Hand-over after the visit to a contract assembler. They run their own handling cells, and their own fitters repair them.

They need a floor-standing six-axis industrial robot arm that takes parts from a tray, turns them and sets them into a machine, two shifts a day. Plan on 300 arms a year.

- **Load:** 5 kg, with its centre up to 100 mm in front of the tool mounting face. The arm may wait at full stretch with the load on.
- **Tool:** the last joint carries an ISO 9409-1-31.5-4-M5 flange. Their present gripper has four M6 on 33 × 36 mm, and its middle stands 91.5 mm beside the last axis. They route its hose themselves.
- **Movement:** at least 850 mm from shoulder joint to tool flange, 300° of slewing, and 100° of wrist bend each way with the gripper's mounting fitted.
- **Speed:** at least 160°/s at the first three joints, 200°/s at the next two, 320°/s at the last.
- **Return to a taught point:** within 0.1 mm.
- **Stand:** top 260 mm square and open behind, four M12 on a 200 mm square, two 6 mm dowels at (111, 89) and (−111, −89) mm from the centre.
- **Mass:** 45 kg at most; it is placed by crane.
- **Supply:** a separate cabinet gives 220 V and 1.8 kW of motor power, through one plug.
- **Surroundings:** a dry, dusty hall; the arm is wiped, never hosed. Trolleys pass close by, so none of the arm's own leads may hang outside.
- **Safety:** every joint holds if power fails. Slewing is stopped mechanically if control fails at full speed and load.
- **Repair:** motors and short-lived drive parts are changed on the stand with the links left joined. Joint zeros are found again without measuring equipment.

We are a machine works with a small assembly crew. We have no dies for large metal parts, and nobody to shim or scrape joints.

## Design

**1. What each joint must hold**

The gripper's load sits 100 mm ahead of the mounting face and 91.5 mm off the last axis. With that face 110.5 mm from J5, the load is √(210.5² + 91.5²) = 230 mm from J5. Because the arm may wait at full stretch, I compare holding torque with rated torque, not peak.

| Joint | Load | Links, estimated | Total | Rated |
|---|---|---|---|---|
| J2 | 5 × 9.81 × 1.065 m = 52 N m | 86 | 138 | 178 |
| J3 | 5 × 9.81 × 0.635 m = 31 N m | 21 | 52 | 67 |
| J4, J5 | 5 × 9.81 × 0.230 m = 11 N m | 1 | 12 | 22 |
| J6 | 5 × 9.81 × 0.0915 m = 4.5 N m | 0.1 | 4.6 | 5.4 |

J1 is upright, so weight puts no torque on its drive; only acceleration does.

**2. Link lengths, and an elbow with a step in it**

The upper arm is 430 mm and the forearm 403 mm, with J4's line 45 mm above J3. That gives 430 + √(403² + 45²) = 835 mm to the wrist centre and 940 mm to the flange. Near-equal links let the hand work close to the base; one long and one short link would leave a larger dead zone there.

The 45 mm step makes room. J4's motor lies 38 mm below J4's line, so it passes through the middle of the elbow, between J3's two bearings. With no step, the motor's lower side would lie 58 mm below J3's axis, and the elbow would have to grow downward round it.

**3. An upper arm with two sides**

A one-sided arm is lighter, but the reducer's bearing then takes all the tilt, and the harness must share the belt side. I use two cast halves. One carries the J2 and J3 reducers; the other carries an 80 × 100 × 10 bearing at each joint on a hollow journal with a 74 mm bore, for the harness.

Both motors lie across the arm, 148 and 282 mm from the shoulder. The 750 W J2 motor is 129 mm long and would not fit across the 110 mm turret; the elbow is already taken by J4's motor. The price is a heavy upper arm.

**4. Gears without play, driven by belts**

One arcminute of backlash at 940 mm is 0.27 mm, so planetary gears are out. All six joints have strain wave gears. At J1 to J5 a toothed belt sets the motor beside the axis and leaves the middle hollow.

- **J2:** 750 W at 3,000 rpm is 2.39 N m. Through 32:40 teeth, 100:1 and 60% efficiency that gives 179 N m. An ordinary size 32 reducer is rated at 137 N m, just short of the 138 needed, so J2 gets the high-torque type at 178.
- **J1:** 400 W and an ordinary size 32. Its output bearing also takes J2's tilt: 433 N m peak against 580.
- **J3:** 400 W, 1:1 belt, size 25. The reducer's 67 N m is the limit.
- **J4, J5:** 100 W, 24:40 teeth, size 17 at 80:1. The reducer's 22 N m is the limit.

J1 and J2 turn at 180°/s with the motor at 3,750 rpm, J3 at 180°/s with 3,000, and J4 and J5 at 225°/s with 5,000. The motors allow 6,000.

**5. A slim wrist**

J5's motor lies across the forearm, 117 mm behind the joint. On J5's own axis it would add 100 mm to one side.

J6 has no belt. Even at J4's short 38 mm spacing, a 40 mm motor would reach 58 mm off the axis, and the wrist's radius is 39 mm. The 50 W motor therefore sits on the axis and drives a size 14 cup gear at 50:1, for 360°/s. One housing centres bearing, circular spline and motor, bored in one chucking, so nobody has to align them.

**6. Leads through the joints**

The harness runs through J1, the shoulder and elbow journals, J4 and J5. Plastic sleeves keep it off the spinning shafts of J1 and J4. Clips or ties grip it on every link, so each joint twists its own length, about 230 to 350 mm. Curls at J2 and J3 open and close with the joint.

One size 10B connector at the rear has twenty 16 A contacts for 18 motor phases, and thirty-six 4 A contacts for brakes and encoders. There are no hoses.

**7. Stopping, holding and finding zero**

Every motor has a spring-applied brake. A lug on the turret meets a C45 steel block about 2° beyond the ±165° range. The block stands in an 18 mm deep pocket with two M6 screws. I estimate up to 28 kN in a full-speed overrun against 33 kN of holding strength.

A 3 mm pin in matching notches or holes sets each joint's zero. Two cells back up the encoders through diodes, so one can be changed at a time.

**8. Stand and gripper**

The foot is 236 mm square, on four corner pads. The J1 motor stands upright 80 mm behind the axis, still above the stand; only the rear of the box round it, with the connector, overhangs the open side. The flange follows the ISO pattern, and an 8 mm plate with a tongue carries the gripper's four M6.

**Making 300 a year**

- **Links:** sand-cast A356, heat treated to T6 where they carry load. Hollow 4 mm walls cannot reasonably be milled from solid, and we have no dies. Casting asks for 1.2° draft and 2 mm of stock on machined faces.
- **Arm covers:** moulded flame-retardant ABS, since screw wells and ribs come with the shape. The end holes are slots that take up shrinkage.
- **Round pieces:** turned 6061-T6, with fits that must agree cut in one chucking. The neck tube is 92/83 mm; J3's peak of 120 N m gives 120,000 / 25,800 = 5 MPa. The output flange is 7075-T6, and the ring nut on it C45 steel.
- **Sheet covers and brackets:** laser-cut 5052, bent or rolled where needed. The rings under screw heads and the saddle over the cells are laser-cut stainless steel.
- **Motor plates, tool plate and wrist cap:** 6061-T6, finished on the mill.
- **Cable sleeves:** turned acetal.
- **Bought:** motors, reducers, belts, motor pulleys, bearings, seals, connectors, cells, vent filters and fasteners.

**Assembly without shimming**

1. Fit J1's gear, hub and turret to the base, then its motor from below.
2. Join the drive half to turret and elbow, driving the output screws through the open bearing side.
3. Add bearings, cable half and journals. Two dowels locate the halves, one in a slot. The bearings slide on the journals and stand 0.5 mm off their shoulders, which absorbs width errors.
4. Fit the J2 and J3 motors with their belts hung on, then J4's reducer from the front and its motor through the elbow's cap opening.
5. Build forearm and wrist on the bench and bolt them on through the neck.
6. Draw in the harness, set the zeros and tape over the zero holes of J3 and J5. Close the covers and press in the vent filters.

For service, the J2, J3 and J5 belts lie under side covers. J4's belt passes over the wrist leads once their plugs in the upper arm and the earth screw in the elbow are opened. J6's motor leaves through the back of the wrist, its gear through the front. The rear plate draws off 200 mm on a service loop, to reach the cells.

**Check against the brief**

- **5 kg at full stretch:** met for the drives, by calculation. J6 is tightest, at 85% of its rating. Link masses are still estimates. In hard moves J3's drive could tilt J4's output bearing with up to 157 N m, above the 124 or so that catalogues allow a hollow size 17, so the controller holds J3 to 120. Slewing tilts that bearing sideways as well; both together have to be worked out, and J1's peak torque lowered if they pass the limit.
- **Reach 850 mm:** met, 940.
- **Slewing 300°:** met, 330.
- **Wrist bend 100°:** met, 110 each way with the gripper plate. Its tongue could meet the forearm from 113°, so the controller's tool data stop J5 at 110° while the plate is fitted.
- **Speeds:** met at 180, 225 and 360°/s, against 160, 200 and 320. J1, J2, J4 and J5 run above rated motor speed there, so only in short moves.
- **0.1 mm return:** to be tested.
- **Two shifts a day:** not shown. The life of gears, bearings and belts has to be worked out from the handling cycle. The gears of J1 to J4 come out only with the links parted, so one that proves short-lived needs a larger size.
- **Stand and flange patterns:** met. The foot is 236 mm on a 260 mm top, with four 14 mm holes on 200 mm and 6 mm dowel holes at (111, 89) and (−111, −89). The flange has four M5 on a 31.5 mm circle, the plate four M6 on 33 × 36 mm, 91.5 mm off the axis.
- **45 kg:** met. The pieces add up to 38.2 kg without the leads, which leaves 6.8 kg for them; the first arm is weighed. For the crane, the elbow has an M6 thread for an eye bolt; the lift is to be tested.
- **220 V, 1.8 kW, one plug:** met, with exactly 1,800 W of motors.
- **No leads outside:** met. Twisting life of the tightly bent harness is to be tested.
- **Dust:** to be tested. Each arm cover has two 3.5 mm vents. Open, these would be sure to let dust in, so a sintered steel filter disc is pressed into each. The 3 mm zero holes of J3 and J5 lead inside too; tape shuts them under the covers.
- **Holding without power:** brakes on all six joints; to be tested under load.
- **Mechanical stop:** missed. The margin is thin and there is no buffer. One must be added, and the stop tested with it; the buffer's travel has to be worked out, and may use some of the 30° of slewing we have to spare.
- **Repair on the stand:** missed at J1, whose motor and belt come out downward, so the arm must be lifted off. The base's rear opening must grow until both can be reached and drawn out there; its size and the stiffness lost have to be worked out. Met for motors and belts at J2 to J5. But the brakes sit on the motors and hold only through the belts, so with J2's or J3's belt off the arm would fall, with up to the 138 or 52 N m above. It is therefore leaned forward and hung from the crane first, by a 0.5 t sling, 25 mm wide, that is to come with it but isn't among the model's parts yet. The sling goes round the neck, in the 26 mm between the flange screws' heads, 169 mm from J3 and up to 599 from J2. There it carries 52 / 0.169 = 308 N for J3 and 138 / 0.599 = 230 N for J2. J6's motor can be unscrewed and drawn out backward under the wrist cap, with J5 bent aside. J5's reducer face lies 30 mm from the motor's axis; less 4.5 of wall, 1.5 of steel ring and 3 of screw head, that leaves 21, and the motor needs 20. With 1 mm to spare, this is to be tried on the first arm. J6's gear unit has to come off the wrist; may the gear still be changed with the flange off?
- **Zeros without measuring equipment:** met, with the pin.

**An arm that can still overrun**

The model that follows lacks two changes and a part asked for above: the buffer at J1's stop, the larger rear opening for J1's motor and belt, and the sling. All three hold up its release, and so do the buyer's answer on J6's gear and the sums still open above.

design.py (build123d, millimetres) builds the pieces and their assembly, and ends with product, the parts list, where each made piece names the folder of its shop programs. Its other words: bodies: what moves as one, the first standing still; joins: how the copies of a body hold; joints: a tree, each at 0 in the pose drawn; couples: gears, screws, belts and cables; cables: drawn only; order: each copy with the way it comes from, and how far; show: about six seconds of the product at work; stands: false if it is held, hung or bolted down; mounted: what a wall, door or bench holds; yearly: how many are made in a year; spec: the ratings, loads, sizes and flows of such a product; drives: what moves each axis; tools: tool points with their payload. Part 1 of 5:

FILE: design.py
"""Six-axis industrial arm for 5 kg: cast aluminium links, AC servo motors, timing belts and strain wave reducers."""

import functools
import math
from bisect import bisect
from itertools import accumulate
from typing import NamedTuple

from build123d import *


# ---- Axes and pose. Turret, arm, elbow, forearm and wrist are drawn in side view: X along the link, +Z the drive side.
SHOULDER_HEIGHT, ARM_LENGTH, ELBOW_OFFSET, FOREARM_LENGTH, FLANGE_FACE = 330, 430, 45, 403, 105
SWING, ARM_LEAN, FOREARM_RISE, WRIST_BEND = -2.5, 32, 23.4, 70.4  # degrees
J1_LIMIT, J2_BACK, J2_FORWARD, J3_FOLDED, J3_OPEN, J4_LIMIT, J5_LIMIT, J6_LIMIT = 165, 90, 110, 35, 235, 170, 120, 360  # beyond 110 the arm would meet the turret's disc
PAYLOAD = 5  # kg

# ---- Shop practice
STOCK, DRAFT, LEAD, FIT, TIGHT = 2, 1.2, 0.5, 0.03, 0.04  # machining stock, degrees, lead-in chamfer, play of a pilot, interference of a 100 mm bearing seat
EDGE_BREAK = 0.3  # on cut edges that a hand meets
GEAR_FIT = 0.01  # play of the pilots that centre the J6 gear
PITCH = {3: 0.5, 4: 0.7, 5: 0.8, 6: 1}
COUNTERSUNK_HEAD = 11.2  # ISO 10642 M5
CLEAR = {3: 3.4, 4: 4.5, 5: 5.5, 6: 6.6}
CAP_HEAD = {3: (5.5, 2.5), 4: (7, 3), 5: (8.5, 4), 6: (10, 5)}  # ISO 4762: head, key
ZERO_PIN, ZERO_NOTCH, SPOT_FACE = 3, 6, 12  # the pin that sets each axis's zero, the length of a notch for it; the face on a small boss
GASKET, GASKET_SHEET = 1, 1.2  # a rubber gasket is squeezed by a sixth


class Reducer(NamedTuple):
    """Closed strain wave unit. The flange seats on z = 0; the output looks up, the hollow input shaft down."""
    name: str
    ratio: int
    flange: tuple  # diameter, thickness, bolt circle, screw
    body: tuple  # diameter, length below the seat
    output: tuple  # diameter, face above the seat, bolt circle, screw
    hub: tuple  # input end: diameter, length, bolt circle, screw
    shaft: tuple  # diameter, bore
    grams: tuple  # housing, output, input shaft


class Motor(NamedTuple):
    """AC servo motor with brake and encoder. The flange's face lies on z = 0, the shaft points up."""
    watts: int
    side: float
    lengths: tuple  # stator, brake, encoder
    flange: tuple  # thickness, pilot, bolt circle, screw
    shaft: tuple  # diameter, length, key (0: a flat)
    plug: tuple  # along x, y and z; a 40 mm motor has its sockets on the tail, the others on the +x side
    grams: tuple  # stator, brake, encoder, rotor


class Teeth(NamedTuple):
    """HTD belt form, and the sizes of a bought pulley for it."""
    pitch: float
    width: float
    back: float  # of the belt, outside the pitch line
    land: float  # inside the pitch line
    groove: tuple  # width, depth, radius of the tips
    pulley: tuple  # teeth, hub diameter, hub length (0: no hub), flange diameter, flange thickness, face


# ---- Drives
GEAR32 = Reducer("hollow-shaft size 32, ratio 100, 137 N m", 100, (142, 11, 132, 5), (115, 32.5), (97, 25, 72, 5), (54, 7, 45, 4), (44, 36), (2950, 900, 310))
GEAR32_STRONG = GEAR32._replace(name="hollow-shaft size 32, high-torque type, ratio 100, 178 N m")
GEAR25 = Reducer("hollow-shaft size 25, ratio 100, 67 N m", 100, (110, 9, 102, 4), (90, 27.5), (76, 21, 57, 4), (42, 6, 35.5, 3), (35, 29), (1370, 420, 200))
GEAR17 = Reducer("hollow-shaft size 17, ratio 80, 22 N m", 80, (80, 7, 74, 3), (64, 28.5), (54, 20, 40, 3), (32, 7, 25.5, 3), (24, 19), (650, 200, 120))
GEAR17_FLAT = Reducer("flat size 17, ratio 80, 22 N m", 80, (80, 6, 74, 3), (64, 2), (54, 25, 40, 3), (32, 7, 25.5, 3), (24, 19), (320, 200, 70))
GEAR_SCREWS, INPUT_SCREWS, OUTPUT_PILOT, OUTPUT_PROUD = 12, 6, 2, 3
SCREW_RING, WRIST_SCREW_RING = (12, 1), (6.5, 1.5)  # the steel rings under the output screws of J2 and J3, and of J5: width, thickness
MOTOR750 = Motor(750, 80, (76, 33, 20), (10, 70, 90, 6), (19, 35, 6), (12, 13, 20), (1500, 560, 100, 540))
MOTOR400 = Motor(400, 60, (69, 30, 20), (6, 50, 70, 5), (14, 30, 5), (12, 13, 20), (850, 320, 80, 250))
MOTOR100 = Motor(100, 40, (52, 30, 18), (4, 30, 45, 3), (8, 25, 0), (14, 8, 11.5), (300, 180, 50, 70))
MOTOR50 = Motor(50, 40, (40, 30, 18), (4, 30, 45, 3), (8, 14, 0), (14, 8, 11.5), (220, 180, 50, 50))
PLUG_FROM_TAIL, KEY_HEIGHT, SHAFT_FLAT, MOTOR_PILOT = 13, 2, 0.5, 2.5
TAIL_LEAD, TIE_FROM_TAIL, TAIL_EDGE = (2.5, 8.5), 10, 3  # the leads of a 40 mm motor are tied down on its side, and turn over its bevelled tail
HTD5 = Teeth(5, 15, 1.17, 0.57, (3.2, 2.16, 0.6), (40, 40, 8, 70, 1.5, 17))
HTD5_SMALL = HTD5._replace(pulley=(32, 0, 0, 55, 1.5, 17))
HTD3 = Teeth(3, 9, 0.8, 0.38, (2.1, 1.28, 0.3), (24, 16, 7.5, 26, 1.2, 10.3))
GEAR_PULLEY_TEETH, PULLEY_WEB, PULLEY_GAP = 40, 3, 1
J1_BELT, J2_BELT, J3_BELT, J4_BELT, J5_BELT = 340, 480, 500, 174, 330  # pitch lengths
J1_BELT_DROP = 5  # it leaves room for the belt to pass between the motor's pulley and the reducer
PLATE750 = (6, (48, 46, 55), (30, 49), 5, 13)  # thickness; edges toward the reducer, away from it, to the side; slots; screw; corner, which here clears a cover boss
PLATE400 = (6, (38, 32, 50), (22, 44), 5, 7)
PLATE100 = (4, (21, 21, 33.5), (12, 28), 4, 4)
SLOT_TRAVEL, JACK_GAP, JACK_SCREW = 4, 12, 3
PLATE_WASHER, J4_WASHER, J5_WASHER = (5.3, 15, 1.2), (5.3, 10, 1), (4.3, 12, 1)  # they bridge the slots
BIG_BEARING, SMALL_BEARING, ROLLER_BEARING = (80, 100, 10), (40, 52, 7), (30, 55, 10)
IDLE_FLOAT, IDLE_SLIDE = 0.5, 0.02  # an idle bearing slides on its journal, and stands off its shoulder; that takes up the tolerances across the fork
JOURNAL_PLAY = 0.4  # each journal centres itself in its bearing before it is screwed down

# ---- Harness
POWER_LEAD, SMALL_LEAD, CELL_LEAD, BACKUP_LEAD, EARTH_LEAD = 7, 5, 2, 4, 3
ARM_BUNDLE, ELBOW_BUNDLE, WRIST_BUNDLE = (21.5, 25), (15, 21), (13, 19.2)  # diameter and bend radius: through J1 and J2, through J3, through J4
BIG_CLIP, SMALL_CLIP = (20, 18), (14, 15)  # bore, screw from the middle; each is smaller than its bundle, and squeezes it
CLIP_BAND, CLIP_LINER = (0.8, 12), (1.5, 14.4)  # thickness, width
BASE_PLUG, BASE_SOCKET, PLUG_EAR = (48, 26, 22), 20, 3  # the trunk's plug: width, height, length; length of its socket; thickness of its ear
ARM_PLUG, ARM_SOCKET, SOCKET_BARB = (10, 8.5, 14), (11, 6), (0.5, 0.8)  # a wrist power lead's plug; its socket's length behind and before the bracket's back; barb, spring arm
SIGNAL_PLUG = (11, 6.5, ARM_PLUG[2])  # a wrist encoder lead's plug is wider and flatter, so that neither kind enters the other's socket
BRACKET, CABLE_TIE = (1.5, 10, 7, 6), (4.8, 1)  # sheet, width, waist, tie from the end; width, thickness
SERVICE_LOOP = [(-144, 0, 79), (-144, 46, 100), (-144, 46, 170), (-144, -46, 170)]  # in the rear box; the rear plate draws off by 200
SHOULDER_CURL, ELBOW_CURL = [(-36, 36), (-10, 61)], [(43, 43), (43, 0)]  # corners, from the axis; a curl opens and closes as its joint turns
WRIST_CURL, WRIST_CURL_Z = [(-60, 18), (-20, -23), (23, -23), (23, 0), (0, 0)], -67.5  # of the wrist's earth lead, under the idle cover
TIED_EARTHS = (11, 7.5, -11)  # along the J5 motor's side: the lead from the elbow, and both legs of a loop in the wrist's
RACK_LEADS = ("P6", "P4", "P5", "E6", "E4", "E5")  # P is a motor's power lead, E its encoder lead

# ---- Base
FOOT, FOOT_CORNER, FOOT_TOP, FOOT_RELIEF, FOOT_PAD, FOOT_BLEND = 236, 18, 17, 5, 36, 7
FOOT_DRAFT = 2  # degrees
FOOT_BOLTS, FOOT_HOLE = 200, 14  # four M12
FOOT_DOWELS = [(111, 89), (-111, -89)]  # 6 H7 from below: they locate the robot on its stand
BASE_R, BASE_TOP, BASE_WALL = 98.5, 215, 4
BOX_BACK, BOX_HALF, BOX_BOTTOM, BOX_TOP, BOX_KNEE, BOX_LOW, BOX_EDGE, BOX_BLEND = -180, 68, 14, 212, -123, 203, 7, 20
WINDOW_HALF, WINDOW_LOW, WINDOW_HIGH, WINDOW_FRAME = 50, 32, 188, 8  # behind the rear plate
J1_SEAT, J1_MOTOR_FACE, DECK, DECK_BOSS, J1_SEAL = 192, 128, (188, 194), (73, 181), (170, 190, 10)
J1_BAR = (-131, 7, 12)  # across the rear box, for the J1 belt's tension screw: its rear face, thickness, height
FLOOR_OPENING, FLOOR_NOTCH = 94, (-113, 62)  # radius; corner of the notch under the motor
BOTTOM_PLATE, BOTTOM_SCREWS = (1, -116, 74, 107), (200, -104, 68)  # thickness, rear edge, half width there, radius; circle, the rear pair
HUB_D, HUB_PLAY, HUB_CIRCLE, HUB_DOWEL, ACCESS_HOLE = J1_SEAL[0], 0.1, 155, (6, 12), 17
HUB_WEB, HUB_RIM, HUB_STEPS, HUB_SKIRT = 9, (-5, 5), (59, 68), (2, -10)  # underside and top of the rim; radii; wall and end of the land for the seal
SHELF, SHELF_ROW = (-34, 28, -58, 68, 8), -77  # for earth lead, plug and harness clip: x from, to, y of its tip, underside, thickness; y of the first two screws
SHELF_X = {"earth": -27, "plug": -7, "clip": 20}
HARNESS_Y = -47
J1_SLEEVE = (34, 31, 92, 54, 45)  # outside, bore, length, flange, its bolt circle
STOP_X, STOP_SIZE, STOP_CORNER, STOP_SEAT, STOP_PLAY, STOP_SINK = -115, (18, 26, 32), 3.5, 194, 0.05, 9
STOP_PAD = (5, 22, 13)  # round the stop's pocket, which takes the 28 kN of an overrun at full speed: wall behind, half width, floor
REAR_PLATE, REAR_SCREW_Y, REAR_SCREW_Z, EARTH_SCREW = 4, 57, (25, 105, 187), (-42, 166)
EARTH_BAR, EARTH_BAR_AT, EARTH_WAYS = (6.5, 66, 9), (-44, 76), (10, 5, 4)  # count, pitch, height
SOCKET_Z, SOCKET_FLANGE, SOCKET_HOLES, SOCKET_BODY, SOCKET_INSERT = 79, (93, 43, 4), (83, 32), (73, 43, 24), (60, 34, 32, 12)  # heavy-duty connector, size 10B
LEVER_PIVOT, LEVER_SHEET, LEVER_OPEN, LEVER_BAR = (22.5, 19), 1.5, 18, ((49, 16), (66, 19))
LEVER = [(19, 14), (27, 13), (42, 15), (52, 16), (52, 25), (48, 33), (38, 41), (29, 43), (24, 39), (28, 33), (35, 32), (37, 26), (28, 25), (18, 23)]  # its side: up, outward
BOARD, BOARD_HOLES, BOARD_AT, STANDOFF = (46, 42, 1.6), (38, 34), (-25, 137), 7
BOARD_PLUGS, BOARD_PLUG_TOP = [(12, 9), (12, -3), (0, -13)], 8.6  # cell, cell, encoders
CELL, CELLS_AT, SADDLE = (14.5, 50), (23, 156), (0.8, 13, 20, 0.2)  # sheet, foot, width, squeeze
TONGUE = (10, 6)  # of the saddle: width, drop

# ---- Turret
DISC_BOTTOM, DISC_TOP, DISC_EDGE, TURRET_R, TURRET_EDGE = 216 - SHOULDER_HEIGHT, 236 - SHOULDER_HEIGHT, 3, 76, 2.5
TURRET_HALF, TURRET_WALL, TURRET_THROAT = 55, 4, (66, 42, 20)  # half sizes and corner of the throat
DISC_ROOM, DISC_BOSS = (164, 13), 14  # under the disc: diameter, depth
LUG_REACH, LUG_HEIGHT, LUG_HALF, LUG_BLEND, TURRET_BLEND = 120, 13, 12, 10, 6
HOOD_R, HOOD_SHEET, HOOD_HALF, HOOD_SEAM = 75, 1, 45, 1  # the cover that is let into the head; the seam round it
HOOD_ANGLE, HOOD_ARC, HOOD_SCREW = 68, 37, 31  # degrees: its middle above the front
HOOD_WINDOW = (-29, 29, -36, 26, 12)  # under it; the harness is led round its bend there
HATCH_FACE, HATCH_Y, HATCH, HATCH_SHEET = -74, -41, (44, 38, 8), 2  # the cover of the hand hole in the rear face: half sizes, corner
HATCH_WINDOW, HATCH_SCREWS, HATCH_FRAME, HATCH_BOSS = (37, 31, 16), (38, 32), 5, (10, 12.5)
TURRET_CLIP_Y, TURRET_RIB, TURRET_SPOT, TURRET_EARTH = -65, (14, 8), 20, (-66, -70, 15)  # the rib that carries the harness clip: width, thickness; its spot face
GEAR_SEAT, IDLE_SEAT, IDLE_SHOULDER, OUTPUT_WALL = 54, 45, 90, 7  # J2 and J3: reducer flange, bearing's inner side

# ---- Upper arm
SHOULDER_R, ELBOW_R, BACK_ARC, FRONT_ARC = 77, 69, 930, 835
ARM_INNER, ARM_RIM, ARM_WALL, ARM_EDGE = 60, 92, 4, 4
COVER_HEIGHT, COVER_EDGE, COVER_CROWN, COVER_FLAT, COVER_WALL = 23, 13, 300, 66, 2.4
COVER_SCREWS = [(-61, -18, 197), (115, -40, 280), (272, -34.5, 268), (482, -11, 348), (290, 81.5, 84), (96, 81, 96)]  # x, y, way to the rim
COVER_SEAT, COVER_SINK, COVER_BOSS, VENT_HOLE, VENT_FILTER = 11, 8.5, 12, 3.5, 2  # the last is the thickness of the disc in each vent
COVER_HOLE, COVER_SLOT = 4.8, 5.6  # M4, ISO 273 coarse; the length of the slots at both ends, which take up shrinkage and warmth
COVER_GATE = (ARM_LENGTH / 2, 26)  # in the middle of the hidden face, where the sprue is milled off
COVER_RIB, COVER_DRAFT = 1.4, 1  # from each screw's well to the rim; degrees
BRIDGE, BRIDGE_CORNER, BRIDGE_WALL = (96, 323, -23.5, 71.5), 14, 4  # the box that joins the halves
WEB, WEB_HOLES = (210, 230), [(220, 0), (220, 48)]  # across the drive half, between the motors; it is clamped there for milling
MOTOR_Y, TIE_BOSS, BOSS_FACE, DOWEL = 24, 13, 16, (6, 20)
DOWEL_SLOT = (7, 6.02)  # length and width: in the cable half one dowel locates, and the other only clocks
J2_MOTOR_FACE, J3_MOTOR_FACE, RING_TOP, JOURNAL_FACE = 70, 67, 68, 70
GEAR_RELIEF = 1.5  # milled off the cover screw's boss, beside the J2 reducer's body
JOURNAL = (85, 108, 5, 97, 74)  # pilot, flange, its thickness, bolt circle, bore
JOURNAL_PAD, JOURNAL_NOTCH = (51, 12, 14.5), (44.5, 19, 3)  # clear of a cover screw: radius, width and half gap of the seat; floor, width and corner of the notch
HARNESS_Z, CLIP_X, ARM_EARTH, J3_ZERO = 95, (80, 335), (148, 80, 73), (58.5, -100)  # the hole for the zero pin: radius, angle on the arm
RACK_AT, RACK_HOLES = (214, 82, 73), (10, 26)  # the bracket for the wrist leads' plugs: its back, its screws' row, its seat; those screws from its back
RACK, RACK_ROWS, RACK_COLUMNS = (1.5, 12, 48, 33), (11, 25), (11, 25, 39)  # sheet, width of the foot, reach and height of the upright; its windows

# ---- Elbow: rows of x, bottom, top, half width, fullness
BARREL_D, ELBOW_FRONT, ELBOW_HALF, ELBOW_HUB_R, ELBOW_WALL = 114, 97, 58, 64, 4
ELBOW_ROWS = [(-92, 0, 12, 5, 2.3), (-91, -10, 23, 14, 2.3), (-88, -20, 34, 23, 2.4), (-82, -33, 47, 33, 2.5), (-73, -46, 60, 42, 2.6), (-60, -58, 73, 50, 2.7), (-41, -68, 90, 55, 2.7),
              (-21, -72, 103, 57, 2.7), (2, -71, 106, 57, 2.7), (26, -61, 103, 57, 2.5), (48, -41, 102, 57, 2.3), (66, -18, 102, 57, 2.1), (80, -12, 102, 57, 2), (101, -12, 102, 57, 2)]
CAP_SLANT, CAP_DISTANCE, CAP_WALL, CAP_BOSS = 44, 69, 3.5, 11
CAP_SCREWS, CAP_SEAT = [(-20, 38), (-20, -38), (22, 40), (22, -40)], 5
EYE_BOSS, EYE_THREAD = (24, 15, 110), 13  # x, diameter, top; the shank of an M6 eye bolt, DIN 580
EYE_FLOOR = 7  # the boss runs on inside, that far beyond the shank, and closes the hole
FRONT_WALL, J4_WEB, J4_BOSS = 9, (49, 55, 22), (47, -26, 11)  # a web beside the belt: x from, to, its lower end; its bosses: face, z, diameter
J4_PLATE_SCREWS, ELBOW_BRACKET, ELBOW_EARTH, ELBOW_TIE = (28, 44), 62, 76, 21  # heights of those bosses; length of the bracket
J4_PLATE = (5, 20, 6, 12)  # thickness, half width; its ear reaches that far beyond the slots, and starts that far before them
J4_SLEEVE = (18, 15.5, 72, 33, 26)

# ---- Drum, neck, forearm
DRUM_END, NECK_END, NECK_D, NECK_FLANGE, NECK_CIRCLE = 143, 195, 92, 8, 103
NECK_PILOT, NECK_PLAY, NECK_SPIGOT, NECK_BORE, DRUM_WALL, DRUM_SEAL = 88, 0.1, 3, 83, 6, (80, 100, 7)
NECK_REAR_ANGLES = [-105, -75, -45, -15, 15, 45, 75, 105]  # from the top
NECK_DOWEL, NECK_DOWEL_ANGLES = (4, 8), (180, 15)  # in the rear and the front flange
FOREARM_HALF, FOREARM_HEAD, FOREARM_BLEND, FOREARM_COLLAR, FOREARM_CONE = 44.5, 55, 25, 209, 272
CHEEK = [(222, 45), (273, 59)]  # the covers' seat rises between these: x, half width
FORK_HALF, FORK_ROOT, TINE_FLOOR, FOREARM_WALL = 41.5, 320, 47, 4
J5_PAD = 49  # on the drive tine: the reducer's screws have 2.5 diameters of thread in it
J5_MOTOR_FACE, MOTOR_WELL = 42.5, (253, 312, 36, 22)  # x from, to, half height, half height of the window
SMALL_JOURNAL = (54, 72, 4.5, 63, 30)
FOREARM_EARTH, J5_ZERO = (342, 16, 52.5), 44  # on the idle tine; the hole for the zero pin, behind J5
LID_START, LID_FLANGE, LID_WALL, LID_REAR_TOP = 210, 4, 3, 53
LID_STEPS = [(27, 41.5, 73.5, 4), (19, 33, 78.5, 3)]  # half height, radius at the head, top, edge radius
LID_SCREWS = [(217, 38), (217, -38), (317, 38), (317, -38), (451, 0)]

# ---- Wrist
WRIST_R, WRIST_HALF, WRIST_EDGE, WRIST_BACK, WRIST_FRONT, WRIST_D, WRIST_WALL = 41, 39.5, 7, -59, 68, 78, 4
WRIST_CAP, WRIST_CAP_SCREWS, WRIST_CAP_NOTCH = 7, (32.5, 31), (4, 3.5)  # each corner is notched for its screw: radius, depth
WRIST_WEB, WRIST_IDLE, WRIST_PILOT, WRIST_NOSE, WRIST_EARTH = 4.5, 31, 58, 14, (-50, -30.5, 8)
RING_BACK, RING_FRONT, RING_D, RING_CIRCLE, NOSE_D, NOSE_FRONT = 77, 88, 75, 68, 59, 101.5
RING_PILOT, ROLLER_BACK, CUP_FLOOR = 60, 75, 72
CLAMP_GAP, RING_GROOVE, J6_SEAL = 0.5, (1.85, 0.2), (40, 52, 7)  # the ring stands that far off the housing, and bears on the bearing alone; a chamfer for an O-ring, and the gap over it
NUT_PITCH, NUT_FACE, NUT_RIM, NUT_PINS = 0.75, 36, (38, 48, 4), (2.5, 4)  # M30 x 0.75, DIN 13-4; its stiff rim: bore, outside, length round the cup; holes for a pin spanner
SPLINE, CUP, GENERATOR = (50, 6, 44), (35.3, 18.5, 23, 11, 17, 3), (33.8, 14.6, 5)  # cup set 14
CUP_RELIEF = (37, 1.5)  # in the housing, round the cup's open end
J6_RATIO, J6_FLOOR, J6_ROOM, J6_O_RING = 50, 10, 51, (55, 1.5, 63)
CENTRING, MOTOR_O_RING = (35, 5.5, 36, 1.1), (39.6, 1.2)  # the ring on the J6 motor's pilot: outside, length, collar, its length; the recess for the O-ring round that collar
TOOL_FLANGE = (40, 20, 6, 31.5, 5)  # ISO 9409-1-31.5-4-M5: spigot, recess, its depth, bolt circle, pin
TOOL_R, TOOL_REACH, TOOL_WIDTH, TOOL_THICK, TOOL_BACK, TOOL_BORE = 48, 122, 60, 8, 102.5, 20
TOOL_HOLES = [(x, y) for x in (75, 108) for y in (-18, 18)]  # for a gun or gripper


# ======== Modelling aids

UP = (Align.CENTER, Align.CENTER, Align.MIN)
SLOPE = math.tan(math.radians(DRAFT))


class Holes(NamedTuple):
    """A pattern of holes. The face's z points out of the metal; a counterbore stands on the face."""
    face: Plane
    at: list
    d: float
    depth: float
    kind: str = "through"  # or "tap" (blind), "tap through", "ream" (blind), "countersunk"
    sink: tuple = ()  # counterbore: diameter, height

    def drilled(self):
        """Diameter and depth of the drill."""
        if self.kind.startswith("tap"):
            return self.d - PITCH[self.d], self.depth + 2.5 * PITCH[self.d] * (self.kind == "tap")
        return (self.d - 0.2, self.depth + 1) if self.kind == "ream" else (self.d, self.depth)


class Seat(NamedTuple):
    """A round recess or bore, machined from the face inward, and through all that stands over it."""
    face: Plane
    d: float
    depth: float
    lead: float = 0
    over: float = 0


class Mark(NamedTuple):
    """A half-round notch in the rim of a face. The axis is at zero when a pin lies in the notches of both its links."""
    face: Plane
    radius: float
    angle: float


def facing(way, at, x=0, y=0):
    """The plane at that coordinate whose z is the way named; x and y move its origin along the other two axes."""
    sign, axis = (1 if way[0] == "+" else -1), way[1]
    origin = {"X": (at, x, y), "Y": (x, at, y), "Z": (x, y, at)}[axis]
    return Plane(origin, x_dir=(0, 1, 0) if axis == "X" else (1, 0, 0), z_dir=[sign * (axis == a) for a in "XYZ"])


def polar(d, angles):
    return [(d / 2 * math.cos(math.radians(a)), d / 2 * math.sin(math.radians(a))) for a in angles]


def circle_of(d, count, start=0):
    return polar(d, [start + 360 * k / count for k in range(count)])


def corners(x, y):
    return [(x, y), (-x, y), (-x, -y), (x, -y)]


def chamfered(points):
    """A closed outline of (r, z); a third number breaks that corner."""
    out = []
    for before, p, after in zip(points[-1:] + points[:-1], points, points[1:] + points[:1]):
        ends = (before, after) if len(p) > 2 else ()
        out += [tuple(v + (w - v) * p[2] / math.dist(p[:2], q[:2]) for v, w in zip(p[:2], q)) for q in ends] or [p]
    return out


def turned(points):
    """The outline (r, z) revolved about z."""
    with BuildPart() as piece:
        with BuildSketch(Plane.XZ):
            with BuildLine():
                Polyline(*chamfered(points), close=True)
            make_face()
        revolve(axis=Axis.Z)
    return piece.part


def rod(d, low, high, x=0, y=0, plane=Plane.XY):
    low, high = sorted((low, high))
    return Solid.make_cylinder(d / 2, high - low, Plane(plane.from_local_coords((x, y, low)), plane.x_dir, plane.z_dir))


def pad(x0, x1, y0, y1, z0, z1, corner=0, plane=Plane.XY):
    """A block between these coordinates, its upright edges rounded."""
    with BuildPart() as block:
        with BuildSketch(plane.offset(min(z0, z1))):
            with Locations(((x0 + x1) / 2, (y0 + y1) / 2)):
                RectangleRounded(abs(x1 - x0), abs(y1 - y0), corner) if corner else Rectangle(abs(x1 - x0), abs(y1 - y0))
        extrude(amount=abs(z1 - z0))
    return block.part


def rail(x0, x1, y, width, low, high):
    """A bar along x with round ends."""
    with BuildPart() as bar:
        with BuildSketch(facing("+Z", low, (x0 + x1) / 2, y)):
            SlotCenterToCenter(x1 - x0, width)
        extrude(amount=high - low)
    return bar.part


def sector(inside, outside, middle, arc, half):
    """A part of a tube about z, that many degrees to both sides of its middle."""
    return Solid.revolve(Face(Wire.make_polygon([(r, 0, z) for r, z in ((inside, -half), (outside, -half), (outside, half), (inside, half))])).rotate(Axis.Z, middle - arc), 2 * arc, Axis.Z)


def prism(points, plane, half):
    """A polygon on the plane, drawn out to both sides."""
    return Solid.extrude(Face(Wire.make_polygon([plane.from_local_coords((*p, -half)) for p in points])), plane.z_dir * 2 * half)


def cut(*shapes):
    add(list(shapes), mode=Mode.SUBTRACT)


def drill(*patterns):
    """Takes the holes out of the piece that is being built."""
    tools = []
    for holes in patterns:
        r, (core, deep), top = holes.d / 2, holes.drilled(), holes.sink[1] if holes.sink else 0
        line = [(0, top), (holes.sink[0] / 2, top), (holes.sink[0] / 2, 0), (r, 0)] if holes.sink else [(0, 0), (r, 0)]
        if holes.kind == "countersunk":
            line = [(0, 0), (COUNTERSUNK_HEAD / 2, 0), (r, r - COUNTERSUNK_HEAD / 2)]
        line.append((r, -holes.depth))
        blind = holes.kind in ("tap", "ream")
        line += [(core / 2, -holes.depth), (core / 2, -deep), (0, -deep - 0.18 * core)] if blind else [(0, -holes.depth)]
        tool = turned(line)
        tools += [holes.face.location * Pos(*p) * tool for p in holes.at]
    cut(*tools)


def bore(*seats):
    """Takes the recesses out of the piece that is being built."""
    for s in seats:
        r = s.d / 2
        mouth = [(r + s.lead, s.over)] * bool(s.over) + [(r + s.lead, 0), (r, -s.lead)] if s.lead else [(r, s.over)]
        cut(s.face.location * turned([(0, s.over), *mouth, (r, -s.depth), (0, -s.depth)]))


def notch(*marks):
    """Takes the zero marks out of the piece that is being built."""
    cut(*[m.face.location * Rot(0, 0, m.angle) * rail(m.radius, m.radius + ZERO_PIN, 0, ZERO_PIN, -ZERO_NOTCH, 0) for m in marks])


def keyhole(start, half, centre, radius, blend, z=0):
    """A strip along X from start that blends into a round head."""
    run = math.sqrt((radius + blend) ** 2 - (half + blend) ** 2)
    x, y = centre - run * radius / (radius + blend), (half + blend) * radius / (radius + blend)
    with BuildSketch(Plane.XY.offset(z)) as shape:
        with BuildLine():
            Polyline((centre - run, half), (start, half), (start, -half), (centre - run, -half))
            TangentArc((centre - run, -half), (x, -y), tangent=(1, 0))
            ThreePointArc((x, -y), (centre + radius, 0), (x, y))
            TangentArc((centre - run, half), (x, y), tangent=(1, 0))
        make_face()
    return shape.sketch


def section(x, y0, y1, half, n):
    """A closed curve across X, y0 to y1 high and 2 x half wide; n = 2 is an ellipse, more is fuller."""
    turns = [k * math.tau / 720 for k in range(721)]
    full = lambda v: math.copysign(abs(v) ** (2 / n), v)
    fine = [Vector(x, (y0 + y1) / 2 - (y1 - y0) / 2 * full(math.cos(t)), half * full(math.sin(t))) for t in turns]
    run = [0, *accumulate((b - a).length for a, b in zip(fine, fine[1:]))]
    spots = [(bisect(run, s := run[-1] * k / 24) - 1, s) for k in range(24)]
    points = [fine[i] + (fine[i + 1] - fine[i]) * ((s - run[i]) / (run[i + 1] - run[i])) for i, s in spots]
    return Wire([Edge.make_spline(points, periodic=True, parameters=list(range(25)))])


def lofted(rows, wall=0.0, count=22):
    """A smooth solid through the rows, taken at even steps; with a wall, the room inside it."""
    if wall:
        near = [(rows[max(k - 1, 0)], rows[min(k + 1, len(rows) - 1)]) for k in range(len(rows))]
        inner = []
        for row, (a, b) in zip(rows, near):
            low, high, half = ((b[i] - a[i]) / (b[0] - a[0]) for i in (1, 2, 3))
            shift = wall * math.sin(math.atan(half))
            inner.append((row[0] + shift, row[1] + wall * math.hypot(1, low) + shift * low, row[2] - wall * math.hypot(1, high) + shift * high, row[3] - wall / math.hypot(1, half), row[4]))
        rows = inner
    steps = [math.hypot(b[0] - a[0], max(abs(v - u) for u, v in zip(a[1:4], b[1:4]))) for a, b in zip(rows, rows[1:])]
    rates = [[(v - u) / h for u, v in zip(a, b)] for a, b, h in zip(rows, rows[1:], steps)]
    slopes = [rates[0], *([2 * p * q / (p + q) if p * q > 0 else 0 for p, q in zip(a, b)] for a, b in zip(rates, rates[1:])), rates[-1]]
    wires = []
    for i in range(count):
        s, k = i * sum(steps) / (count - 1), 0
        while k < len(steps) - 1 and s > steps[k]:
            s, k = s - steps[k], k + 1
        t, h = s / steps[k], steps[k]
        wires.append(section(*[(1 + 2 * t) * (1 - t) ** 2 * a + t * (1 - t) ** 2 * h * p + t * t * (3 - 2 * t) * b + t * t * (t - 1) * h * q for a, b, p, q in zip(rows[k], rows[k + 1], slopes[k], slopes[k + 1])]))
    return Solid.make_loft(wires)


def pitch_radius(form, teeth):
    return teeth * form.pitch / math.tau


def centres(form, length):
    """The distance between reducer and motor at which a belt of that length is taut."""
    big, small = pitch_radius(form, GEAR_PULLEY_TEETH), pitch_radius(form, form.pulley[0])
    distance = length / 2
    for _ in range(40):
        a = math.asin((big - small) / distance)
        distance = (length - big * (math.pi + 2 * a) - small * (math.pi - 2 * a)) / (2 * math.cos(a))
    return distance


def input_end(gear):
    """How far the input end lies below the reducer's seat."""
    return gear.body[1] + gear.hub[1]


def belt_middle(gear, form):
    """How far the middle of the belt lies below the reducer's seat."""
    return gear.body[1] + PULLEY_GAP + form.width / 2 + 1


# ======== Outer bodies, as cast: with draft, and with stock on the faces that are machined

@functools.cache
def base_skin():
    rise = BASE_TOP - BOX_BOTTOM
    wide = BASE_R + rise * SLOPE
    with BuildPart() as box:
        extrude(keyhole(BOX_BACK - 0.75 * STOCK - rise * SLOPE, BOX_HALF, 0, wide - 0.4, BOX_BLEND, BOX_BOTTOM), BOX_TOP - BOX_BOTTOM, dir=(0, 0, 1), taper=DRAFT)
        fall = (BOX_TOP - BOX_LOW) / (BOX_KNEE - BOX_BACK)
        cut(prism([(BOX_KNEE + 20, BOX_TOP + 20 * fall), (BOX_BACK - 20, BOX_TOP + 20), (BOX_BACK - 20, BOX_LOW - 20 * fall)], Plane.XZ, FOOT))
        fillet([e for e in box.edges() if e.bounding_box().min.Z > BOX_TOP - 0.1 and abs(e.center().X - BOX_KNEE) < 0.1], 120)
        fillet([e for e in box.edges() if e.bounding_box().min.Z > BOX_LOW - 2 and e.bounding_box().size.X > 0.5], BOX_EDGE)
    with BuildPart() as foot:
        with BuildSketch(Plane.XY.offset(BOX_BOTTOM)) as plan:
            RectangleRounded(FOOT, FOOT, FOOT_CORNER)
        extrude(amount=FOOT_TOP - BOX_BOTTOM, taper=FOOT_DRAFT)
        extrude(plan.sketch, -BOX_BOTTOM - STOCK, taper=FOOT_DRAFT)
        fillet(foot.edges().group_by(Axis.Z)[-1], 2.5)
        span = FOOT / 2 - FOOT_PAD
        for plane in (Plane.XZ, Plane.YZ):  # relief between the corner pads
            cut(prism([(-span - 2, -STOCK - 1), (span + 2, -STOCK - 1), (span - 3, FOOT_RELIEF), (3 - span, FOOT_RELIEF)], plane, FOOT))
    with BuildPart() as base:
        with BuildSketch(Plane.XZ) as side:
            Polygon((0, BOX_BOTTOM), (wide + FOOT_BLEND + 1, BOX_BOTTOM), (wide + FOOT_BLEND + 1, FOOT_TOP), (wide - (FOOT_TOP - BOX_BOTTOM) * SLOPE, FOOT_TOP),
                    (BASE_R - STOCK * SLOPE, BASE_TOP + STOCK), (0, BASE_TOP + STOCK), align=None)
            fillet(side.vertices().sort_by_distance((wide, FOOT_TOP))[0], FOOT_BLEND)
        revolve(axis=Axis.Z)
        add([foot.part, box.part])
        for sign in (1, -1):  # the box's sides blend into the foot
            with BuildSketch(Plane.YZ.offset(-FOOT / 2 + 3)):
                with BuildLine():
                    toe, top = (sign * (BOX_HALF + FOOT_BLEND), FOOT_TOP), (sign * (BOX_HALF - 0.6), FOOT_TOP + FOOT_BLEND)
                    TangentArc(toe, top, tangent=(-sign, 0.05))
                    Polyline(top, (top[0], BOX_BOTTOM + 1), (toe[0], BOX_BOTTOM + 1), toe)
                make_face()
            extrude(amount=FOOT_PAD + 10, dir=(1, 0, 0))
    return base.part


@functools.cache
def turret_skin():
    """One half is drawn, and mirrored about the parting."""
    low, high, roof = DISC_BOTTOM - STOCK - BASE_R * SLOPE, DISC_TOP + BASE_R * SLOPE / 2, LUG_REACH * SLOPE
    with BuildPart() as head:
        with BuildSketch():
            with BuildLine():
                r = TURRET_R + 0.5
                ThreePointArc((r, 0), (0, r), (-r, 0))
                Polyline((-r, 0), (-r, DISC_TOP - 10), (r, DISC_TOP - 10), (r, 0))
            make_face()
        extrude(amount=TURRET_HALF, taper=DRAFT)
        fillet([e for e in head.edges().group_by(Axis.Z)[-1] if e.center().Y > DISC_TOP], TURRET_EDGE)
    slab = prism([(low, 0), (low + roof, LUG_REACH), (high - roof, LUG_REACH), (high, 0)], Plane.YZ, LUG_REACH)
    with BuildPart() as blended:  # at the head's corners the blend runs out at the disc's edge
        add([slab, head.part])
        fillet([e for e in blended.edges() if abs(e.center().Y - DISC_TOP) < 1.5 and e.center().Z > 1 and (b := e.bounding_box()).max.X < r + 1 and b.min.X > -r - 1 and b.max.Z < TURRET_HALF + 1], TURRET_BLEND)
        add(rod(2 * (BASE_R - DISC_EDGE) - 1, DISC_BOTTOM, 2 * r, plane=facing("+Y", 0)), mode=Mode.INTERSECT)
    with BuildPart() as lug:
        with BuildSketch():
            with Locations((LUG_REACH, DISC_BOTTOM + 1)):
                RectangleRounded(LUG_REACH - BASE_R + 6, LUG_HEIGHT, 2, align=(Align.MAX, Align.MIN))
        extrude(amount=LUG_HALF + LUG_BLEND, taper=2)
        cut(pad(BASE_R - 3, 2 * LUG_REACH, LUG_HALF, BASE_R, 0, -2 * DISC_BOTTOM, LUG_BLEND, Plane.XZ))
    with BuildPart() as turret:
        add(rod(2 * BASE_R, DISC_BOTTOM - 10, DISC_TOP + 10, plane=facing("+Y", 0)))
        add(slab, mode=Mode.INTERSECT)
        fillet(turret.edges().filter_by(GeomType.ELLIPSE).group_by(Axis.Y)[-1], DISC_EDGE)
        add([blended.part, lug.part])
        mirror(about=Plane.XY)
    return turret.part


def arm_arcs():
    """The four arcs of the upper arm's outline, anticlockwise: centre, radius (negative where hollow), angles of the outward normal."""
    def centre(a, b):
        x = (a * a - b * b + ARM_LENGTH ** 2) / (2 * ARM_LENGTH)
        return Vector(x, -math.sqrt(a * a - x * x))
    shoulder, elbow = Vector(0, 0), Vector(ARM_LENGTH, 0)
    back, front = centre(BACK_ARC - SHOULDER_R, BACK_ARC - ELBOW_R), centre(FRONT_ARC + SHOULDER_R, FRONT_ARC + ELBOW_R)
    a, b, c, d = (math.degrees(math.atan2(v.Y, v.X)) for v in (front - elbow, elbow - back, shoulder - back, front - shoulder))
    return [(elbow, ELBOW_R, a, b), (back, BACK_ARC, b, c), (shoulder, SHOULDER_R, c, d + 360), (front, -FRONT_ARC, d, a)]


def arm_outline(inset=0):
    """The outline, drawn in by inset: start, middle and end of each arc."""
    return [[c + Vector(r - inset, 0).rotate(Axis.Z, t) for t in (a, (a + b) / 2, b)] for c, r, a, b in arm_arcs()]


def arm_shaped(edge):
    """The solid that has the arm's outline and this edge all round; the edge is a face of (inset, z) that ends at COVER_FLAT."""
    box = edge.bounding_box()
    with BuildPart() as solid:
        with BuildSketch(Plane.XY.offset(box.min.Y)):
            with BuildLine():
                for points in arm_outline(COVER_FLAT):
                    ThreePointArc(*points)
            make_face()
        extrude(amount=box.size.Y, dir=(0, 0, 1))
        for centre, radius, a, b in arm_arcs():
            out = Vector(1, 0).rotate(Axis.Z, a)
            plane = Plane(centre + out * radius, x_dir=-out, z_dir=(-out).cross(Vector(0, 0, 1)))
            add(Solid.revolve(plane.location * edge, abs(b - a), Axis(centre, (0, 0, 1 if b > a else -1))))
    return solid.part


def tray_edge(wall=0):
    """The edge of an arm half, or of the room in it."""
    top = ARM_RIM + STOCK
    with BuildSketch() as edge:
        Polygon((wall - STOCK * SLOPE, top), (wall + (ARM_RIM - ARM_INNER - wall) * SLOPE, ARM_INNER + wall), (COVER_FLAT, ARM_INNER + wall), (COVER_FLAT, top), align=None)
        fillet(edge.vertices().group_by(Axis.Y)[0].sort_by(Axis.X)[0], ARM_EDGE - wall / 3)
    return edge.face()


def crown_edge(wall=0):
    """The edge of an arm cover, or of the room in it."""
    low, top, crown = ARM_RIM, ARM_RIM + COVER_HEIGHT - wall, COVER_CROWN - wall
    inset = wall + 0.8
    knee = (inset, top - crown + math.sqrt(crown ** 2 - (COVER_FLAT - inset) ** 2))
    with BuildSketch() as edge:
        with BuildLine():
            Polyline((COVER_FLAT, top), (COVER_FLAT, low), (wall, low), knee)
            TangentArc((COVER_FLAT, top), knee, tangent=(-1, 0))
        make_face()
        fillet(edge.vertices().sort_by_distance(knee)[0], COVER_EDGE - wall)
    return edge.face()


J2_MOTOR_X = math.sqrt(centres(HTD5_SMALL, J2_BELT) ** 2 - MOTOR_Y ** 2)
J3_MOTOR_X = ARM_LENGTH - math.sqrt(centres(HTD5, J3_BELT) ** 2 - MOTOR_Y ** 2)
ARM_MOTORS = [(J2_MOTOR_X, PLATE750, J2_MOTOR_FACE, 1), (J3_MOTOR_X, PLATE400, J3_MOTOR_FACE, -1)]  # x, plate, its seat, way from the reducer
TIES = [(x + u, MOTOR_Y + v) for x, plate, _, _ in ARM_MOTORS for u, v in corners(*plate[2])]
ARM_GEARS = [(0, GEAR32_STRONG), (ARM_LENGTH, GEAR25)]


@functools.cache
def arm_skin(drive):
    """An arm half with its half of the bridge; the drive half has a seat for each reducer."""
    x0, x1, y0, y1 = BRIDGE
    grow = ARM_INNER * SLOPE
    with BuildPart() as half:
        add(arm_shaped(tray_edge()))
        with BuildSketch(Plane.XY.offset(ARM_INNER + 1)):
            with Locations(((x0 + x1) / 2, (y0 + y1) / 2)):
                RectangleRounded(x1 - x0 + 2 * grow, y1 - y0 + 2 * grow, BRIDGE_CORNER + grow)
        extrude(amount=-ARM_INNER - 1 - STOCK, taper=DRAFT)
        fillet([e for e in half.edges() if abs(e.center().Z - ARM_INNER) < 0.01 and (b := e.bounding_box()).min.X > x0 - 3 and b.max.X < x1 + 3], 3)
        with Locations(*[(*p, -STOCK) for p in TIES]):
            Cone(TIE_BOSS / 2, TIE_BOSS / 2 + grow, ARM_INNER + STOCK + 1, align=UP)
        for x, gear in ARM_GEARS * drive:
            with Locations((x, 0, GEAR_SEAT - STOCK)):
                Cone(gear.flange[0] / 2 - 0.3, gear.flange[0] / 2, ARM_INNER - GEAR_SEAT + STOCK + 1, align=UP)
    return half.part


CAP_PLANE = Plane(Vector(0, CAP_DISTANCE).rotate(Axis.Z, CAP_SLANT), x_dir=Vector(1, 0).rotate(Axis.Z, CAP_SLANT), z_dir=Vector(0, 1).rotate(Axis.Z, CAP_SLANT))
J4_AXIS = facing("+X", 0, ELBOW_OFFSET)


def beyond_cap(height):
    return pad(-200, 200, -200, 200, height, 200, plane=CAP_PLANE)


@functools.cache
def elbow_body(wall=0):
    return lofted(ELBOW_ROWS, wall)


@functools.cache
def elbow_skin():
    with BuildPart() as elbow:
        add(elbow_body())
        edge = ELBOW_HUB_R - ELBOW_HALF * SLOPE
        add(turned([(0, -ELBOW_HALF), (edge, -ELBOW_HALF, 1.5), (ELBOW_HUB_R, 0), (edge, ELBOW_HALF, 1.5), (0, ELBOW_HALF)]))
        x, d, top = EYE_BOSS
        add(facing("+Y", 0, x).location * turned([(0, top - 14), (d / 2 + 2, top - 14), (d / 2, top - 0.5, 1.2), (0, top)]))
        ridge = 100 * SLOPE  # the stock on the two flat faces is drafted from the parting
        cut(prism([(ELBOW_FRONT + STOCK + 1, 0), (ELBOW_FRONT + STOCK + 1 - ridge, 100), (200, 100), (200, -100), (ELBOW_FRONT + STOCK + 1 - ridge, -100)], Plane.XZ, 200))
        cut(CAP_PLANE.location * prism([(0, STOCK + 1), (100, STOCK + 1 - ridge), (100, 100), (-100, 100), (-100, STOCK + 1 - ridge)], Plane.YZ, 200))
    return elbow.part


@functools.cache
def elbow_cap_skin():
    """In the cap's own coordinates: its seat lies on z = 0."""
    with BuildPart() as cap:
        add(elbow_body())
        add(beyond_cap(GASKET - 1.5), mode=Mode.INTERSECT)
    return cap.part.solid().transform_shape(CAP_PLANE.offset(GASKET).forward_transform)


def cheeks(lift, start, end=FOREARM_LENGTH + 80):
    """The line of the covers' seat along the forearm, as (x, z), raised by lift."""
    (x0, z0), (x1, z1) = CHEEK
    return [(start, z0 + lift), (x0, z0 + lift), (x1, z1 + lift), (end, z1 + lift)]


def outside_cheeks(lift, start):
    """All that lies beyond the covers' seats on both sides."""
    line = cheeks(lift, start)
    line += [(line[-1][0], 100), (start - 1.5 * bool(lift), 100)]
    return [prism([(x, sign * z) for x, z in line], Plane.XZ, 100) for sign in (1, -1)]


@functools.cache
def forearm_skin():
    grow, r = CHEEK[1][1] * SLOPE, BARREL_D / 2
    with BuildPart() as forearm:
        extrude(keyhole(FOREARM_COLLAR - 4, FOREARM_HALF + grow, FOREARM_LENGTH, FOREARM_HEAD + grow, FOREARM_BLEND), CHEEK[1][1] + STOCK + 1, taper=DRAFT)
        mirror(about=Plane.XY)
        cut(*outside_cheeks(STOCK, NECK_END))  # only the round collar rises behind the covers
        with BuildSketch():
            with BuildLine():
                Polyline((FOREARM_CONE, FOREARM_HALF), (FOREARM_CONE, 0), (NECK_END - STOCK - 1.5, 0), (NECK_END - STOCK, r), (FOREARM_COLLAR - 4, r))
                RadiusArc((FOREARM_COLLAR - 4, r), (FOREARM_CONE, FOREARM_HALF), -400)
            make_face()
        revolve(axis=Axis.X)
        cut(*outside_cheeks(STOCK, FOREARM_COLLAR + STOCK + 1))
    return forearm.part


def lid_steps(wall=0):
    """The two keyhole steps of a wrist cover, falling toward the neck; with a wall, the room under them."""
    low, (knee, _) = CHEEK[0][1] - STOCK, CHEEK[1]
    peak = LID_STEPS[-1][2]
    fall = (peak - LID_REAR_TOP) / (knee - LID_START)
    with BuildPart() as steps:
        for half, radius, top, edge in LID_STEPS:
            with BuildPart() as step:
                grow = (top - low) * 2 * SLOPE
                extrude(keyhole(LID_START + 0.4 + 2 * wall, half - wall + grow - 0.5, FOREARM_LENGTH, radius - wall + grow - 0.5, 12 + wall, low), top - wall - low, dir=(0, 0, 1), taper=2 * DRAFT)
                fillet([e for e in step.edges().group_by(Axis.Z)[-1] if e.center().X > LID_START + 20], max(edge - wall, 1.5))
        cut(prism([(knee + 20, peak - 1.1 * wall + 20 * fall), (LID_START - 10, peak + 20), (LID_START - 10, LID_REAR_TOP - 1.1 * wall - 10 * fall)], Plane.XZ, 100))
    return steps.part


@functools.cache
def wrist_cover_skin():
    low = CHEEK[0][1] - STOCK
    with BuildPart() as lid:
        grow = (CHEEK[1][1] - low) * SLOPE
        extrude(keyhole(LID_START, FOREARM_HALF + grow, FOREARM_LENGTH, FOREARM_HEAD + grow, FOREARM_BLEND, low), CHEEK[1][1] + LID_FLANGE - low, dir=(0, 0, 1), taper=DRAFT)
        fillet([e for e in lid.edges().group_by(Axis.Z)[-1] if e.center().X > LID_START + 20], 1.5)
        cut(prism([*cheeks(LID_FLANGE, LID_START - 5)[:3], (CHEEK[1][0], 100), (LID_START - 5, 100)], Plane.XZ, 100))
        add(lid_steps())
    return lid.part

@functools.cache
def wrist_skin():
    with BuildPart() as wrist:
        with BuildSketch():
            Circle(WRIST_R + 0.5)
            Rectangle(STOCK + 1 - WRIST_BACK, 2 * WRIST_R + 1, align=(Align.MAX, Align.CENTER))
        extrude(amount=WRIST_HALF, taper=DRAFT)
        mirror(about=Plane.XY)
        fillet([e for e in wrist.edges() if abs(e.center().Z) > WRIST_HALF - 0.1 and e.center().X > WRIST_BACK], WRIST_EDGE)
        add(facing("+X", 0).location * turned([(0, 0), (WRIST_D / 2, 0), (WRIST_D / 2, WRIST_FRONT + STOCK), (0, WRIST_FRONT + STOCK + 1)]))
    return wrist.part


# ======== Base and turret

J1_MOTOR_X = -centres(HTD5_SMALL, J1_BELT)
J1_OUTPUT = J1_SEAT + GEAR32.output[1]
HUB_BOTTOM = J1_OUTPUT - OUTPUT_PILOT
J1_PULL = J1_MOTOR_FACE + PLATE400[0] / 2
REAR_SCREWS = [(y, z) for y in (-REAR_SCREW_Y, REAR_SCREW_Y) for z in REAR_SCREW_Z]
BASE_SEATS = [Seat(facing("+Z", BASE_TOP), J1_SEAL[1], J1_SEAL[2], LEAD), Seat(facing("+Z", DECK[1]), GEAR32.flange[0] + 3, DECK[1] - J1_SEAT),
              Seat(facing("+Z", J1_SEAT), GEAR32.body[0], J1_SEAT - DECK_BOSS[1], LEAD)]
BASE_HOLES = {
    "foot": Holes(facing("+Z", FOOT_TOP - 0.5), corners(FOOT_BOLTS / 2, FOOT_BOLTS / 2), FOOT_HOLE, FOOT_TOP, sink=(24, 0.5)),
    "foot dowel": Holes(facing("-Z", 0), FOOT_DOWELS, 6, 9, "ream"),
    "reducer": Holes(facing("+Z", J1_SEAT), circle_of(GEAR32.flange[2], GEAR_SCREWS, 15), GEAR32.flange[3], J1_SEAT - DECK_BOSS[1], "tap through"),
    "access": Holes(facing("+Z", DECK[1]), circle_of(HUB_CIRCLE, 6), ACCESS_HOLE, DECK[1] - DECK_BOSS[1]),
    "stop": Holes(facing("+Z", STOP_SEAT, STOP_X), [(0, s * STOP_SIZE[1] / 4) for s in (-1, 1)], 6, STOP_PAD[2], "tap through"),
    "motor": Holes(facing("-Z", J1_MOTOR_FACE + PLATE400[0], J1_MOTOR_X), corners(*PLATE400[2]), PLATE400[3], 12, "tap"),
    "tension": Holes(facing("-X", J1_BAR[0], 0, J1_PULL), [(0, 0)], CLEAR[JACK_SCREW], J1_BAR[1], sink=(8, 1)),
    **{name: Holes(facing("-Z", SHELF[3], x, HARNESS_Y - BIG_CLIP[1] if name == "clip" else SHELF_ROW), [(0, 0)], 5, SHELF[4], "tap through") for name, x in SHELF_X.items()},
    "bottom plate": Holes(facing("-Z", FOOT_RELIEF), polar(BOTTOM_SCREWS[0], range(-120, 121, 60)) + [(BOTTOM_SCREWS[1], s * BOTTOM_SCREWS[2]) for s in (1, -1)], 4, 7.5, "tap"),
    "rear plate": Holes(facing("-X", BOX_BACK), [(y, -z) for y, z in REAR_SCREWS], 4, WINDOW_FRAME, "tap through")}
BASE_MARK = Mark(facing("+Z", BASE_TOP), BASE_R, 90)


def stop_outline(grow):
    """The stop block's plan, grown all round: x from, to, y from, to."""
    x, y = STOP_SIZE[0] / 2 + grow, STOP_SIZE[1] / 2 + grow
    return STOP_X - x, STOP_X + x, -y, y


@functools.cache
def base_room():
    """What the core leaves hollow."""
    inside = lambda z: BASE_R - BASE_WALL + (BASE_TOP - z) * SLOPE
    side = lambda z: BOX_HALF - BASE_WALL - (z - BOX_BOTTOM) * SLOPE
    floor, ceiling, back, core = BOX_BOTTOM + BASE_WALL, BOX_TOP - BASE_WALL, BOX_BACK + WINDOW_FRAME, GEAR32.body[0] / 2 - STOCK
    mouth, ledge, stop_back = J1_SEAL[1] / 2 - STOCK, BASE_TOP - J1_SEAL[2] - 3, stop_outline(STOP_PAD[0])[0]
    with BuildPart() as room:
        with BuildSketch(Plane.YZ.offset(back)) as across:
            Polygon((-side(floor), floor), (side(floor), floor), (side(ceiling), ceiling), (-side(ceiling), ceiling), align=None)
            fillet(across.vertices(), 4)
        extrude(amount=-back - 40)
        cut(prism([(BOX_KNEE, ceiling), (BOX_KNEE, BOX_TOP), (BOX_BACK, BOX_TOP), (BOX_BACK, BOX_LOW - BASE_WALL)], Plane.XZ, FOOT),
            rod(2 * BASE_R + 1, DECK[0], BASE_TOP), rod(2 * DECK_BOSS[0], DECK_BOSS[1], BASE_TOP), pad(stop_back, 0, -STOP_PAD[1], STOP_PAD[1], STOP_SEAT - STOP_PAD[2], BASE_TOP, 5))
        add(turned([(0, -10), (FLOOR_OPENING, -10), (FLOOR_OPENING, FOOT_TOP), (inside(30), 30), (inside(DECK[0]), DECK[0], 3), (DECK_BOSS[0] + 4, DECK[0]), (DECK_BOSS[0], DECK_BOSS[1]),
                    (core, DECK_BOSS[1]), (core, DECK[1]), (inside(DECK[1]), DECK[1], 3), (inside(ledge), ledge - 2), (mouth, ledge), (mouth, BASE_TOP + 10), (0, BASE_TOP + 10)]))
        add(pad(FLOOR_NOTCH[0], 0, -FLOOR_NOTCH[1], FLOOR_NOTCH[1], -10, floor + 6, 12))
        add(pad(-WINDOW_HALF, WINDOW_HALF, WINDOW_LOW, WINDOW_HIGH, BOX_BACK - 15, back, 8, Plane.YZ))
        (x, y), plate = PLATE400[2], J1_MOTOR_FACE + PLATE400[0]  # two ribs with four bosses carry the motor plate; the rear pair hangs from the box's roof
        cut(*[pad(J1_MOTOR_X - x, J1_MOTOR_X + x, v - 2, v + 2, plate + 3, DECK[0] + 2) for v in (y, -y)],
            *[rod(11.5, plate - STOCK, DECK[0] + 2 if u > 0 else BOX_TOP, J1_MOTOR_X + u, v) for u, v in corners(x, y)])
        cut(pad(J1_BAR[0] - 1, J1_BAR[0] + J1_BAR[1], -BOX_HALF, BOX_HALF, J1_PULL - J1_BAR[2] / 2, J1_PULL + J1_BAR[2] / 2))
        x0, x1, tip, low, thick = SHELF
        cut(pad(x0, x1, -BASE_R - 8, tip, low - STOCK, low + thick, 3))
    return room.part


def make_base():
    with BuildPart() as base:
        add(base_skin())
        cut(base_room())
        add(pad(BOX_BACK, FOOT, -FOOT, FOOT, 0, BASE_TOP), mode=Mode.INTERSECT)
        cut(pad(*stop_outline(STOP_PLAY), STOP_SEAT, BASE_TOP, STOP_CORNER), *[rod(BOSS_FACE, 0, STOCK, *p, BASE_HOLES["motor"].face) for p in BASE_HOLES["motor"].at])
        cut(pad(SHELF[0] - 1, SHELF[1] + 1, SHELF_ROW - BOSS_FACE / 2, SHELF[2] + 1, SHELF[3] - STOCK, SHELF[3]))
        bore(*BASE_SEATS)
        drill(*BASE_HOLES.values())
        notch(BASE_MARK)
    return base.part


def bottom_plate_blank():
    _, rear, half, radius = BOTTOM_PLATE
    with BuildSketch() as blank:
        add(keyhole(rear, half, 0, radius, 8))
        fillet(blank.vertices().group_by(Axis.X)[0], 6)
        with Locations(*BASE_HOLES["bottom plate"].at):
            Circle(CLEAR[4] / 2, mode=Mode.SUBTRACT)
    return blank.sketch


def make_bottom_plate():
    with BuildPart() as plate:
        extrude(bottom_plate_blank(), BOTTOM_PLATE[0], dir=(0, 0, 1))
    return plate.part


STOP_HOLES = Holes(facing("+Z", STOP_SIZE[2] - STOP_SINK), BASE_HOLES["stop"].at, CLEAR[6], STOP_SIZE[2] - STOP_SINK, sink=(10.5, STOP_SINK))


def make_stop_block():
    with BuildPart() as block:
        with BuildSketch():
            RectangleRounded(*STOP_SIZE[:2], STOP_CORNER)
        extrude(amount=STOP_SIZE[2])
        chamfer(block.edges().group_by(Axis.Z)[-1], LEAD)
        drill(STOP_HOLES)
    return block.part


# The rear plate's x is the robot's y, its y the height, its z points into the base.
REAR_TAPS = {
    "earth bar": Holes(facing("+Z", REAR_PLATE, *EARTH_BAR_AT), [(0, s * (EARTH_BAR[1] / 2 - 4)) for s in (1, -1)], 3, REAR_PLATE, "tap through"),
    "board": Holes(facing("+Z", REAR_PLATE, *BOARD_AT), corners(BOARD_HOLES[1] / 2, BOARD_HOLES[0] / 2), 3, REAR_PLATE, "tap through"),
    "saddle": Holes(facing("+Z", REAR_PLATE, *CELLS_AT), [(0, s * (CELL[0] + SADDLE[0] + 8)) for s in (1, -1)], 3, REAR_PLATE, "tap through"),
    "earth": Holes(facing("+Z", REAR_PLATE, *EARTH_SCREW), [(0, 0)], 5, REAR_PLATE, "tap through")}
CONNECTOR_HOLES = Holes(facing("+Z", REAR_PLATE, 0, SOCKET_Z), corners(SOCKET_HOLES[1] / 2, SOCKET_HOLES[0] / 2), CLEAR[4], REAR_PLATE)


def rear_outline():
    """The rear face of the box, with its screw holes."""
    top = BOX_HALF - (BOX_LOW - BOX_BOTTOM) * SLOPE
    with BuildSketch() as blank:
        Polygon((-BOX_HALF, BOX_BOTTOM), (BOX_HALF, BOX_BOTTOM), (top, BOX_LOW), (-top, BOX_LOW), align=None)
        fillet(blank.vertices().group_by(Axis.Y)[-1], BOX_EDGE)
        fillet(blank.vertices().group_by(Axis.Y)[0], 2)
        with Locations(*REAR_SCREWS):
            Circle(CLEAR[4] / 2, mode=Mode.SUBTRACT)
    return blank.sketch


def rear_plate_blank():
    with BuildSketch() as blank:
        add(rear_outline())
        with Locations((0, SOCKET_Z)):
            RectangleRounded(SOCKET_INSERT[1] + 1, SOCKET_INSERT[0] + 4, 2, mode=Mode.SUBTRACT)
            with Locations(*CONNECTOR_HOLES.at):
                Circle(CONNECTOR_HOLES.d / 2, mode=Mode.SUBTRACT)
    return blank.sketch


def make_rear_plate():
    with BuildPart() as plate:
        extrude(rear_plate_blank(), REAR_PLATE, dir=(0, 0, 1))
        drill(*REAR_TAPS.values())
    return plate.part


def rear_gasket_blank():
    with BuildSketch() as blank:
        add(rear_outline())
        with Locations((0, (WINDOW_LOW + WINDOW_HIGH) / 2)):
            RectangleRounded(2 * WINDOW_HALF, WINDOW_HIGH - WINDOW_LOW, 8, mode=Mode.SUBTRACT)
    return blank.sketch


def make_rear_gasket():
    with BuildPart() as gasket:
        extrude(rear_gasket_blank(), GASKET_SHEET, dir=(0, 0, 1))
    return gasket.part
